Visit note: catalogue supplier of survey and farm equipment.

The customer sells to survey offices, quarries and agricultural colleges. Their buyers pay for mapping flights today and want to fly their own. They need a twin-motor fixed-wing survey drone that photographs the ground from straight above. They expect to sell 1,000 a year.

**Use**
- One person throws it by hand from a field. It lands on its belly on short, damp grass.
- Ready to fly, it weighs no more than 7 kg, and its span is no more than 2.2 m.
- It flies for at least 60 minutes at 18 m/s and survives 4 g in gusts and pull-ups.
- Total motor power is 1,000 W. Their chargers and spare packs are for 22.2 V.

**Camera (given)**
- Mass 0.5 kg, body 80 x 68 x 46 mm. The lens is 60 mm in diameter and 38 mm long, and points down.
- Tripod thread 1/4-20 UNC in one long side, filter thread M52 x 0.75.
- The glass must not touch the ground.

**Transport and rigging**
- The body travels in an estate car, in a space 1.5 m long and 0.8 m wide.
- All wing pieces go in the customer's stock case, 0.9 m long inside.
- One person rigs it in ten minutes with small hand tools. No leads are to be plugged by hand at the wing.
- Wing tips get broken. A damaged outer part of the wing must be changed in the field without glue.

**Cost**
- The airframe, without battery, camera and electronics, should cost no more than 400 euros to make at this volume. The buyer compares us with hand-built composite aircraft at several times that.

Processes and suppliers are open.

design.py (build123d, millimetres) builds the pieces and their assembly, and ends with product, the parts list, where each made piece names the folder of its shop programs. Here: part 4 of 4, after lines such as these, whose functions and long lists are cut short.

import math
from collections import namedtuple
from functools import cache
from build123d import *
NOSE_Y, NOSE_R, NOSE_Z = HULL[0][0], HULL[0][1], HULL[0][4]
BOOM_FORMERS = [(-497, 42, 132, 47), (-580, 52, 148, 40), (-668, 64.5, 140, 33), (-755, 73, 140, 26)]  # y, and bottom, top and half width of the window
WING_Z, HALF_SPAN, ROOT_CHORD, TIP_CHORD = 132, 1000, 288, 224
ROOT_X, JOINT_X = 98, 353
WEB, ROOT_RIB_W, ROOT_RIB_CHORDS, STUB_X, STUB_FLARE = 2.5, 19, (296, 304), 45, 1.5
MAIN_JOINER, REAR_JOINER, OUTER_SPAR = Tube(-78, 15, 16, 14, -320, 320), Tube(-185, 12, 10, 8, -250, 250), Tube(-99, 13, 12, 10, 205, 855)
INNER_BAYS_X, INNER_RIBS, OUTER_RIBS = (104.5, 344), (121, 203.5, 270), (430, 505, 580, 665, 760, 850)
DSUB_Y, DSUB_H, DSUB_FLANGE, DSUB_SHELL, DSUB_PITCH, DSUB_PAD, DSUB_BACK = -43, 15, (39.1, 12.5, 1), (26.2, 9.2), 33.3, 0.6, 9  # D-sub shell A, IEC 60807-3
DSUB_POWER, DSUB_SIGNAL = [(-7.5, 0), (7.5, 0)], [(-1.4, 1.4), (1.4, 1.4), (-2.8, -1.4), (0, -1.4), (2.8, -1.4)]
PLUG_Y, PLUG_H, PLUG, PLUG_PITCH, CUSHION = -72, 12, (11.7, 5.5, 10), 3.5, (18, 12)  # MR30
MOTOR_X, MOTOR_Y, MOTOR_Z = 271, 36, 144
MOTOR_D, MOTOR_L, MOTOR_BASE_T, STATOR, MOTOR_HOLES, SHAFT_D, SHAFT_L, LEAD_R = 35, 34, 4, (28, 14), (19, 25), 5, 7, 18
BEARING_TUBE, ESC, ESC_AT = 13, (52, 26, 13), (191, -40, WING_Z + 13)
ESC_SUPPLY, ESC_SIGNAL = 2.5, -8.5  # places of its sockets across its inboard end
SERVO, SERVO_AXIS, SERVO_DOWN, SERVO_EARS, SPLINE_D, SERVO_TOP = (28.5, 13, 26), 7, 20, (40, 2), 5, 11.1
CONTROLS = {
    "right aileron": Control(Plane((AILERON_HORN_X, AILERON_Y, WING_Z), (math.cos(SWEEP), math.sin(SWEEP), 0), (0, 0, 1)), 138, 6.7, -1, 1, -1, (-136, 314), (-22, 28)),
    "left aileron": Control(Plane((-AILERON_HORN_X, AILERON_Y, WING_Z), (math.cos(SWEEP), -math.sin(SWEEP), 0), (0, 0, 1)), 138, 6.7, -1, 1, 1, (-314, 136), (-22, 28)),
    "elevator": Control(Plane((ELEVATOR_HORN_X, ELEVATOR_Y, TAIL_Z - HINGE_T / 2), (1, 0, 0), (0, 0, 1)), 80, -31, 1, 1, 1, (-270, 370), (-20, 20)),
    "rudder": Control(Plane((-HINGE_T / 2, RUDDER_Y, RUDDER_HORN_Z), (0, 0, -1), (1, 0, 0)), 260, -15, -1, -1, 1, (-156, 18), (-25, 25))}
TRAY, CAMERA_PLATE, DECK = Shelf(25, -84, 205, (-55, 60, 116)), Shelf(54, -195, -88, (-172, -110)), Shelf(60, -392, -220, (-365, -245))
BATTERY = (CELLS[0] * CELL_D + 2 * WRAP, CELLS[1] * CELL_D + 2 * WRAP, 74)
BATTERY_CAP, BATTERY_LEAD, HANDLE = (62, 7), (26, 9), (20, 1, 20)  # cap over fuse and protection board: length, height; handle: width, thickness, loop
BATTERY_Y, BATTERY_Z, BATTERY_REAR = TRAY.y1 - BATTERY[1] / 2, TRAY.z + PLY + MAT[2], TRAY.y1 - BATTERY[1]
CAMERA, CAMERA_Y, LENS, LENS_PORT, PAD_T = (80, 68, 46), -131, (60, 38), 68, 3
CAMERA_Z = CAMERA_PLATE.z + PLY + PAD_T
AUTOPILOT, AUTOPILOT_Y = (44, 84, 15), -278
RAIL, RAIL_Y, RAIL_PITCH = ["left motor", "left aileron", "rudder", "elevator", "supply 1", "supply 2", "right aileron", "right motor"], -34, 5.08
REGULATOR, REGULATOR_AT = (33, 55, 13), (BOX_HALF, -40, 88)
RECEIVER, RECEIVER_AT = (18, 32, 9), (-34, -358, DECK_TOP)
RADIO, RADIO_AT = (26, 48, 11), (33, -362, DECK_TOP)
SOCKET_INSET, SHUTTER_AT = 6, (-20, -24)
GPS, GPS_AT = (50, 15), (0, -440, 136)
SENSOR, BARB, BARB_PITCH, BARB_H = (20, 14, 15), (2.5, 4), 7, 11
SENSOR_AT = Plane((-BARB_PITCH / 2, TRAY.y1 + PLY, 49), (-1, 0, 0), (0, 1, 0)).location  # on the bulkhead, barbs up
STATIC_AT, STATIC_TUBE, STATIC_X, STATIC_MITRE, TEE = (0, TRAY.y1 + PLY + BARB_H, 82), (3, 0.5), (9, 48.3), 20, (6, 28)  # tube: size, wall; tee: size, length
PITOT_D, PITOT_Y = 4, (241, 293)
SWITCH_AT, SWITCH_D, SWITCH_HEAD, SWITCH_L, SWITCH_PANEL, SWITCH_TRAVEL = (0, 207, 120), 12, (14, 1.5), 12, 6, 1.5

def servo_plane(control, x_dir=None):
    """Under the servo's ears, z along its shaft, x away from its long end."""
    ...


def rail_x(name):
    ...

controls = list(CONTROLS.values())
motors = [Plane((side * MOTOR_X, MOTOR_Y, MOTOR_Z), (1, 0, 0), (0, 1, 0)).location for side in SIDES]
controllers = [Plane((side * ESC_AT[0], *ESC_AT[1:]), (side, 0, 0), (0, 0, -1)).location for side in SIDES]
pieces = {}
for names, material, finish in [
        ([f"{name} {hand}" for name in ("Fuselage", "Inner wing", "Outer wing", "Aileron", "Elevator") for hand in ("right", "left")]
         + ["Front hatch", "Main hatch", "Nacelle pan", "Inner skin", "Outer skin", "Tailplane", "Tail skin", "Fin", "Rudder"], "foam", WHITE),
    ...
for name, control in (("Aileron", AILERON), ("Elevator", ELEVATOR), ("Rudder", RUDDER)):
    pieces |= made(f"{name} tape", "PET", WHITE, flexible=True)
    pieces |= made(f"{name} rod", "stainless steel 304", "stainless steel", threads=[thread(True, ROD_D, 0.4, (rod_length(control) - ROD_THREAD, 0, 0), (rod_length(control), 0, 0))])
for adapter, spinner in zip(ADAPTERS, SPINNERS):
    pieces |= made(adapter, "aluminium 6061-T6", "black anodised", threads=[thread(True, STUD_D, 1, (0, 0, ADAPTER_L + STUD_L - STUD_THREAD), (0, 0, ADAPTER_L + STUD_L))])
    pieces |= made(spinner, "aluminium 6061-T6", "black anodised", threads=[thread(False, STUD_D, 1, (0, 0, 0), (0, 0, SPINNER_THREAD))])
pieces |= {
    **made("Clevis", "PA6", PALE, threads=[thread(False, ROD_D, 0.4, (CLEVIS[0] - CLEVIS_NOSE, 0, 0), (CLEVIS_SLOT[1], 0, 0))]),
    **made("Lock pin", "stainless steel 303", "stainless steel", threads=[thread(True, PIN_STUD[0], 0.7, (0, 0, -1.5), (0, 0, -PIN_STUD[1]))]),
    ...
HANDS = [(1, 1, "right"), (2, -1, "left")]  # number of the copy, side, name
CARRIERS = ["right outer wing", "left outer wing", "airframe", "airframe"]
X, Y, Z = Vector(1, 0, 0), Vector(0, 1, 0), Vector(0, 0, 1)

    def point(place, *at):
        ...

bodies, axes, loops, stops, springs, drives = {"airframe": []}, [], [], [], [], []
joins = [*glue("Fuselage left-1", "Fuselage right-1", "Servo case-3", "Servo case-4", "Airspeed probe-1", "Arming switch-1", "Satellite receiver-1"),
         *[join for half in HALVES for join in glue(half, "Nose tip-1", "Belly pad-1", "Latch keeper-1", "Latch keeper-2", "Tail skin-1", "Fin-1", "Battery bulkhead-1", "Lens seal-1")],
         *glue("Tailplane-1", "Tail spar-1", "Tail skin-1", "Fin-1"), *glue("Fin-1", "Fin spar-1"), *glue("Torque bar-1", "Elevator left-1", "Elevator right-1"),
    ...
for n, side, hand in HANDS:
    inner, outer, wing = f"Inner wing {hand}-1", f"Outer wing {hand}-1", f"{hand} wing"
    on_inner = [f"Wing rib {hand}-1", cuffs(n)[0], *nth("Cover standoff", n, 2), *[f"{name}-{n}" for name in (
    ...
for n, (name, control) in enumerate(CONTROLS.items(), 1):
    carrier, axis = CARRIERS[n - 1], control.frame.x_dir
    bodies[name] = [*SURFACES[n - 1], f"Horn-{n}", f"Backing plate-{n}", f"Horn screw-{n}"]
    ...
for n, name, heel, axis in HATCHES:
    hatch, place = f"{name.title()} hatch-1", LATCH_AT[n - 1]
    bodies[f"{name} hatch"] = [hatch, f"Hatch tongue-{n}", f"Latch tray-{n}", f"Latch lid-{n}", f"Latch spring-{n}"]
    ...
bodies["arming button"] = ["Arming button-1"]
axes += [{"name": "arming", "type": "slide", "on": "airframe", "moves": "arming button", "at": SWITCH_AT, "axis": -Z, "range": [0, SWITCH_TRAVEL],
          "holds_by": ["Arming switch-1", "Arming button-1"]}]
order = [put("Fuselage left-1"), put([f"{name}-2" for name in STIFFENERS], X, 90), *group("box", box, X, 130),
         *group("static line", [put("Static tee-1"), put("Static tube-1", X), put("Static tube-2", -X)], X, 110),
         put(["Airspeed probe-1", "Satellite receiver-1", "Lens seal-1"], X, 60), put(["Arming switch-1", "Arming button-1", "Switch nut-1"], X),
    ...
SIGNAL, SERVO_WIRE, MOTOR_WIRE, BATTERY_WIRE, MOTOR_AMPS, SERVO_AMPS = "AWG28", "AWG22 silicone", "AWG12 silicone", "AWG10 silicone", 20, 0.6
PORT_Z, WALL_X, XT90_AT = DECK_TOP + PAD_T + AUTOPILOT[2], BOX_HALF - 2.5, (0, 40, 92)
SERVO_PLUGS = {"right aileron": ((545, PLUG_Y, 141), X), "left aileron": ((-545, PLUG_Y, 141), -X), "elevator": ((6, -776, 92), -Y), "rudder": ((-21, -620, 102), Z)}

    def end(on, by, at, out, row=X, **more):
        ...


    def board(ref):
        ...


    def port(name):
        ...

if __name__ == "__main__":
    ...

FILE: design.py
    def rail(name):
        return end("Autopilot-1", "Dupont 3", (rail_x(name), AUTOPILOT_Y + RAIL_Y, PORT_Z), Z, Y, keyed="labelled")

    def root_cups(on, x, way):
        z = WING_Z + DSUB_H
        return end(on, "solder", (x, DSUB_Y, z), X * way, Y, pins={name: [x, DSUB_Y + y, z + h] for name, (y, h) in zip(["A1", "A2", *"12345"], DSUB_POWER + DSUB_SIGNAL)})

    def panel_cups(on, side, way):
        return end(on, "solder", (side * (JOINT_X + way * PLUG[2]), PLUG_Y, WING_Z + PLUG_H), X * side * way, Y, pitch=PLUG_PITCH)

    def servo_lead(n, shift=(0, 0, 0)):
        plane = servo_plane(controls[n - 1])
        return end(f"Servo case-{n}", "lead", plane.origin - plane.z_dir * SERVO_DOWN + shift, -plane.z_dir, plane.x_dir, pitch=1.3)

    def stuck(on, at, along, by="tape"):
        return {"by": by, "on": on, "at": list(at), "along": along}

    def fork(at, along):
        return {"at": list(at), "along": along}

    def servo_wires(name, a, b, a_pins="123", b_pins="123"):
        return [[net, f"{a}.{p}", f"{b}.{q}", f"{SERVO_WIRE} {colour}", amps]
                for (net, colour, amps), p, q in zip([(name.upper(), "orange", 0.01), ("+6V", "red", SERVO_AMPS), ("GND", "brown", SERVO_AMPS)], a_pins, b_pins)]

    def throttle_wires(name, a, b, a_pins, b_pins):
        return [[net, f"{a}.{p}", f"{b}.{q}", f"{SERVO_WIRE} {colour}", 0.01] for net, colour, p, q in zip((name.upper(), "GND"), ("white", "black"), a_pins, b_pins)]

    def power_wires(net, a, b, size, amps, a_pins="12", b_pins="12"):
        return [[name, f"{a}.{p}", f"{b}.{q}", f"{size} {colour}", amps] for name, colour, p, q in zip((net, "GND"), ("red", "black"), a_pins, b_pins)]

    def signal_wires(a, b, *rows, amps=0.1):
        """Rows: net, pin at a, pin at b."""
        colours = iter(("yellow", "green", "blue", "white"))
        return [[net, f"{a}.{p}", f"{b}.{q}", f"{SIGNAL} " + ({"+5V": "red", "GND": "black"}.get(net) or next(colours)), amps if net in ("+5V", "GND") else 0.01]
                for net, p, q in rows]

    def lead(name, after, a, b, way, wires, cover=None, **holds):
        via = ["a", *way, "b"]
        return {"name": name, "after": after, "ends": {"a": a, "b": b}, "holds": holds, "runs": [{"via": via, "cover": cover} if cover else via], "wires": wires}

    def inline(by, at, out, mate):
        return {"by": by, "at": list(at), "out": out, "row": Y if out.Z else Z, "mates": mate}

    def servo_plug(name, way, mate):
        """One half of the pair by which a servo is unplugged; way 1 is the servo's."""
        at, toward_servo = SERVO_PLUGS[name]
        return inline("Dupont 3", at, toward_servo * way, mate) | {"body": CARRIERS[list(CONTROLS).index(name)], "keyed": "labelled"}

    battery_wires = power_wires("VBAT", "a", "b", BATTERY_WIRE, 2 * MOTOR_AMPS, b_pins="21")  # on every XT plug pin 1, at the chamfered side, is minus
    harnesses = [
        lead("Supply lead", "@box", board("J1"), inline("XT90", XT90_AT, -X, "Battery lead.b") | {"after": "Battery-1"}, [105, [-20, 4, 58], [-41, 34, 78]],
             battery_wires),
        lead("Battery lead", "Battery-1", end("Battery-1", "lead", (BATTERY_LEAD[0], BATTERY_REAR + BATTERY_LEAD[1], BATTERY_Z + BATTERY[2] + BATTERY_CAP[1]), Z, pitch=7),
             inline("XT90", XT90_AT, X, "Supply lead.b"), [100, [30, 66, 133], [40, 45, 112]], battery_wires),
        lead("Regulator input", "Servo regulator-1", board("J4"), end("Servo regulator-1", "lead", Vector(REGULATOR_AT) + (-REGULATOR[2] / 2, REGULATOR[1] / 2, 0), Y, Z, pitch=2.5),
             [85, [36, 2, 89], [26, -10, 82]], power_wires("VREG", "a", "b", "AWG20 silicone", 1.6, "21")),
        {"name": "Regulator output", "after": "Servo regulator-1",
         "ends": {"regulator": end("Servo regulator-1", "lead", Vector(REGULATOR_AT) - (REGULATOR[2] / 2, REGULATOR[1] / 2, 0), -Y, Z, pitch=2),
                  "first": rail("supply 1"), "second": rail("supply 2")},
         "holds": {"wall": stuck("Side frame-1", (WALL_X, -185, 98), -Y), "plugs": fork((14, -284, 110), -X - Y)},
         "runs": [{"via": ["regulator", 125, "wall", 115, "plugs"], "cover": "twisted"}, ["plugs", 38, "first"], ["plugs", 35, "second"]],
         "wires": [wire for plug, pins in (("first", "12"), ("second", "34")) for wire in power_wires("+6V", "regulator", plug, SERVO_WIRE, 2 * SERVO_AMPS, pins, "23")]},
        lead("Autopilot supply", "Servo regulator-1", board("J5"), port("power"), [65, [-34, -66, 70], "front", 100, "rear", 90, [-22, -232, 98]],
             signal_wires("a", "b", *[(net, k, k) for k, net in enumerate(("+5V", "+5V", "CURRENT", "VOLTAGE", "GND", "GND"), 1)], amps=0.5),
             front=stuck("Side frame-2", (-WALL_X, -88, 80), -Y), rear=stuck("Side frame-2", (-WALL_X, -185, 80), -Y)),
        lead("Receiver lead", "Autopilot-1", port("receiver"), end("Receiver-1", "JST GH 4", Vector(RECEIVER_AT) + (0, RECEIVER[1] / 2 - SOCKET_INSET, RECEIVER[2]), Z, keyed="labelled"),
             [95, [-30, -310, 96]], signal_wires("a", "b", ("+5V", 1, 1), ("SBUS", 2, 2), ("GND", 5, 4))),
        lead("Radio lead", "Autopilot-1", port("radio"), end("Telemetry radio-1", "JST GH 4", Vector(RADIO_AT) + (0, RADIO[1] / 2 - SOCKET_INSET, RADIO[2]), Z, keyed="labelled"),
             [90, [30, -310, 96]], signal_wires("a", "b", ("+5V", 1, 1), ("TX>RX", 2, 3), ("RX>TX", 3, 2), ("GND", 6, 4)), "twisted"),
        lead("Satellite lead", "Satellite receiver-1", port("gps"), end("Satellite receiver-1", "lead", Vector(GPS_AT) + (-1, GPS[0] / 2, 2), Y, pitch=0.9),
             [140, [0, -302, 114], [0, -345, 134], "shelf", 11],
             signal_wires("a", "b", ("+5V", 1, 1), ("TX>RX", 2, 2), ("RX>TX", 3, 3), ("SCL", 4, 4), ("SDA", 5, 5), ("GND", 8, 6)), "braid",
             shelf=stuck("Fuselage left-1", (-1, -404, GPS_AT[2] + 2), -Y, "glue")),
        lead("Shutter lead", "Camera screw-1", port("shutter"), end("Camera-1", "JST GH 4", Vector(SHUTTER_AT) + (0, CAMERA_Y, CAMERA_Z + CAMERA[2]), Z),
             [140, [-14, -205, 126]], signal_wires("a", "b", ("SHUTTER", 1, 1), ("GND", 2, 4)), "twisted"),
        {"name": "Nose harness", "after": "Switch nut-1",
         "ends": {"sensor": end("Airspeed sensor-1", "JST GH 4", point(SENSOR_AT, 0, -SENSOR[1] / 2, SENSOR[2] / 2), -Z), "airspeed": port("airspeed"),
                  "button": end("Arming switch-1", "lead", Vector(SWITCH_AT) + (0, SWITCH_D / 2 - 1, 1 - SWITCH_L), Y, pitch=1.3), "arming": port("arming")},
         "holds": {"nose": fork((0, 203, 25.5), -Y), **{f"tray {name}": stuck("Battery tray-1", (0, y, TRAY.z - 2), -Y) for name, y in (("front", 185), ("middle", 84), ("rear", -5))},
                   "front": stuck("Side frame-1", (WALL_X, -100, 32), -Y), "rear": stuck("Side frame-1", (WALL_X, -205, 70), Z), "ports": fork((24, -232, 99), -X - Y)},
         "runs": [["sensor", 20, "nose"], ["button", 110, [10, 221, 102], [15, 214, 82], [13, 218, 42], "nose"], ["ports", 26, "airspeed"], ["ports", 36, "arming"],
                  {"via": ["nose", 19, "tray front", 105, "tray middle", 100, [14, 42, 21], "tray rear", 120, [34, -80, 21], "front", 140, [WALL_X, -190, 34], "rear", 55, "ports"], "cover": "twisted"}],
         "wires": [*signal_wires("airspeed", "sensor", ("+5V", 1, 1), ("SCL", 2, 2), ("SDA", 3, 3), ("GND", 4, 4)), *signal_wires("arming", "button", ("ARM", 1, 1), ("GND", 3, 2))]},
        {"name": "Tail harness", "after": "Servo case-4",
         "ends": {"elevator servo": servo_plug("elevator", -1, "Elevator servo lead.a"), "rudder servo": servo_plug("rudder", -1, "Rudder servo lead.a"),
                  "elevator": rail("elevator"), "rudder": rail("rudder")},
         "holds": {**{name: stuck("Fuselage left-1", (-4, y, top - 2.6), Y, "glue") for name, (y, _, top, _) in zip(("front", "middle", "rear"), BOOM_FORMERS)},
                   "shelf": stuck("Fuselage left-1", (-4, -420, 129.8), Y, "glue"), "plugs": fork((-5, -338, 110), Y)},
         "runs": [["elevator servo", 130, [14, -715, 88], "rear", 92, "middle", 88, "front", 80, "shelf", 88, "plugs"], ["rudder servo", 120, [-8, -608, 72], [4, -602, 115], "middle"],
                  ["plugs", 35, "elevator"], ["plugs", 35, "rudder"]],
         "wires": [*servo_wires("elevator", "elevator", "elevator servo"), *servo_wires("rudder", "rudder", "rudder servo")]},
        lead("Elevator servo lead", "Servo case-4", servo_plug("elevator", 1, "Tail harness.elevator servo"), servo_lead(3, Y * 10), [34], servo_wires("elevator", "a", "b")),
        lead("Rudder servo lead", "Servo case-4", servo_plug("rudder", 1, "Tail harness.rudder servo"), servo_lead(4), [20], servo_wires("rudder", "a", "b"))]
    for n, side, hand in HANDS:
        out, motor, aileron, cups = X * side, f"{hand} motor", f"{hand} aileron", WEB + DSUB_PAD + DSUB_BACK
        esc = Vector(side * ESC_AT[0], ESC_AT[1], ESC_AT[2] - ESC[2] / 2)
        inboard = lambda by, across, row: end(f"Motor controller-{n}", by, point(controllers[n - 1], -ESC[0] / 2, across, ESC[2] / 2), -out, row)
        phase_pins = "132" if side > 0 else "123"  # two phases are crossed in the right motor's plug, so that it turns against the left one
        in_root, in_wing = ({"after": f"@wired connector {k}"} for k in (n, n + 2))
        harnesses += [
            {"name": f"Root harness {hand}", "after": f"Root socket-{n}",
             "ends": {"socket": root_cups(f"Root socket-{n}", side * (ROOT_X - cups), -side), "board": board(f"J{n + 1}") | in_root,
                      "motor": rail(motor) | in_root, "aileron": rail(aileron) | in_root},
             "holds": {"fork": fork((side * 33, DSUB_Y, 130), -Z), "front": stuck(f"Side frame-{n}", (side * WALL_X, -85, 116), -Y) | in_root,
                       "rear": stuck(f"Side frame-{n}", (side * WALL_X, -195, 116), -Y) | in_root, "plugs": fork((side * 23, -288, 120), -Y)},
             "runs": [["socket", 61, [side * 52, DSUB_Y, 146], "fork", 75, "board"], ["fork", 55, "front", 115, "rear", 105, "plugs"], ["plugs", 40, "motor"], ["plugs", 40, "aileron"]],
             "wires": [*power_wires(f"V{hand.upper()}", "board", "socket", MOTOR_WIRE, MOTOR_AMPS, "21", ("A2", "A1")), *throttle_wires(motor, "motor", "socket", "13", "12"),
                       *servo_wires(aileron, "aileron", "socket", b_pins="345")]},
            {"name": f"Wing harness {hand}", "after": f"Root plug-{n}",
             "ends": {"plug": root_cups(f"Root plug-{n}", side * (ROOT_X + cups), side), "joint": panel_cups(f"Panel socket-{n}", side, -1) | in_wing,
                      "supply": inboard("XT60", ESC_SUPPLY, Y) | in_wing, "throttle": inboard("Dupont 3", ESC_SIGNAL, Z) | in_wing},
             "holds": {name: stuck(f"Inner wing {hand}-1", (side * x, -60.5, ESC_AT[2] - 2), out, "glue") | in_wing for name, x in zip(("inner", "outer"), INNER_RIBS[1:])},
             "runs": [["plug", 43, "supply"], ["plug", 45, "throttle"], ["plug", 103, [side * 150, -58, 144], "inner", 68, "outer", 80, "joint"]],
             "wires": [*power_wires(f"V{hand.upper()}", "plug", "supply", MOTOR_WIRE, MOTOR_AMPS, ("A2", "A1"), "21"), *throttle_wires(motor, "plug", "throttle", "12", "13"),
                       *servo_wires(aileron, "plug", "joint", "345")]},
            lead(f"Motor lead {hand}", f"@{hand} drive", end(f"Motor base-{n}", "lead", point(motors[n - 1], 0, LEAD_R), -Y, pitch=3),
                 end(f"Motor controller-{n}", "MR60", esc + out * ESC[0] / 2, out, Y, fitted_in_place=True), [110, [side * MOTOR_X, -8, 136], [side * (MOTOR_X - 14), -37, 139]],
                 [[phase, f"a.{k}", f"b.{pin}", f"AWG16 silicone {colour}", 0.8 * MOTOR_AMPS] for k, pin, phase, colour in zip("123", phase_pins, "UVW", ("red", "yellow", "black"))]),
            lead(f"Aileron extension {hand}", f"Panel plug-{n}", panel_cups(f"Panel plug-{n}", side, 1),
                 servo_plug(aileron, -1, f"Aileron servo lead {hand}.a") | {"after": f"@{hand} servo"}, [70, "rib", 135, [side * 468, -38, 142]], servo_wires(aileron, "a", "b"),
                 rib=stuck(f"Outer wing {hand}-1", (side * OUTER_RIBS[0], PLUG_Y, WING_Z + 13), out, "glue")),
            lead(f"Aileron servo lead {hand}", f"@{hand} servo", servo_plug(aileron, 1, f"Aileron extension {hand}.b"), servo_lead(n, Z * 2.5), [34], servo_wires(aileron, "a", "b"))]
    for name, after, source, barb, length in [
            ("Pitot hose", "Airspeed probe-1", end("Airspeed probe-1", "fitting", (0, PITOT_Y[0] - BARB[1], NOSE_Z), -Y), -1, 28),
            ("Static hose", "@static line", end("Static tee-1", "fitting", Vector(STATIC_AT) - (BARB_PITCH, 0, TEE[0] / 2 + BARB[1]), -Z), 1, 15)]:
        harnesses += [{"name": name, "after": after, "runs": [["a", length, "b"]], "cables": [{"kind": "silicone hose 3.5x2", "d": 3.5, "from": "a", "to": "b"}],
                       "ends": {"a": source, "b": end("Airspeed sensor-1", "fitting", point(SENSOR_AT, barb * BARB_PITCH / 2, SENSOR[1] / 2 + BARB[1], BARB_H), Z)}}]

    def flight(turns, seconds, roll=0, elevator=0, rudder=0):
        return {"move": {"right propeller": -360 * turns, "left propeller": 360 * turns, "right aileron": -roll, "left aileron": roll, "elevator": elevator, "rudder": rudder},
                "seconds": seconds, "steady": True}

    product = {
        "name": "Twin-motor fixed-wing survey drone",
        "yearly": 1000,
        "pieces": pieces, "bodies": bodies, "joins": joins, "joints": axes, "loops": loops, "stops": stops, "springs": springs, "drives": drives,
        "harnesses": harnesses, "order": order,
        "balances": True,
        "tools": [{"on": "Camera plate-1", "at": [0, CAMERA_Y, CAMERA_Z], "payload_kg": 0.5}],
        "show": [flight(1, 0.8), flight(4, 1, elevator=-20), flight(8, 1.2, 22, -8, -25), flight(13, 1.5, -22, -8, 25), flight(16, 1, elevator=20), flight(18, 0.8)],
        "spec": {"grams": 5100,
                 "size": [2 * HALF_SPAN, None, None], "volts": 22.2, "watts": 1000,
                 "loads": [{"on": f"Outer spar-{n}", "newtons": 70, "way": Z, "at": [side * 660, OUTER_SPAR.y, WING_Z + OUTER_SPAR.h]}  # an outer panel's lift at 4 g
                           for n, side, _ in HANDS]},
    }
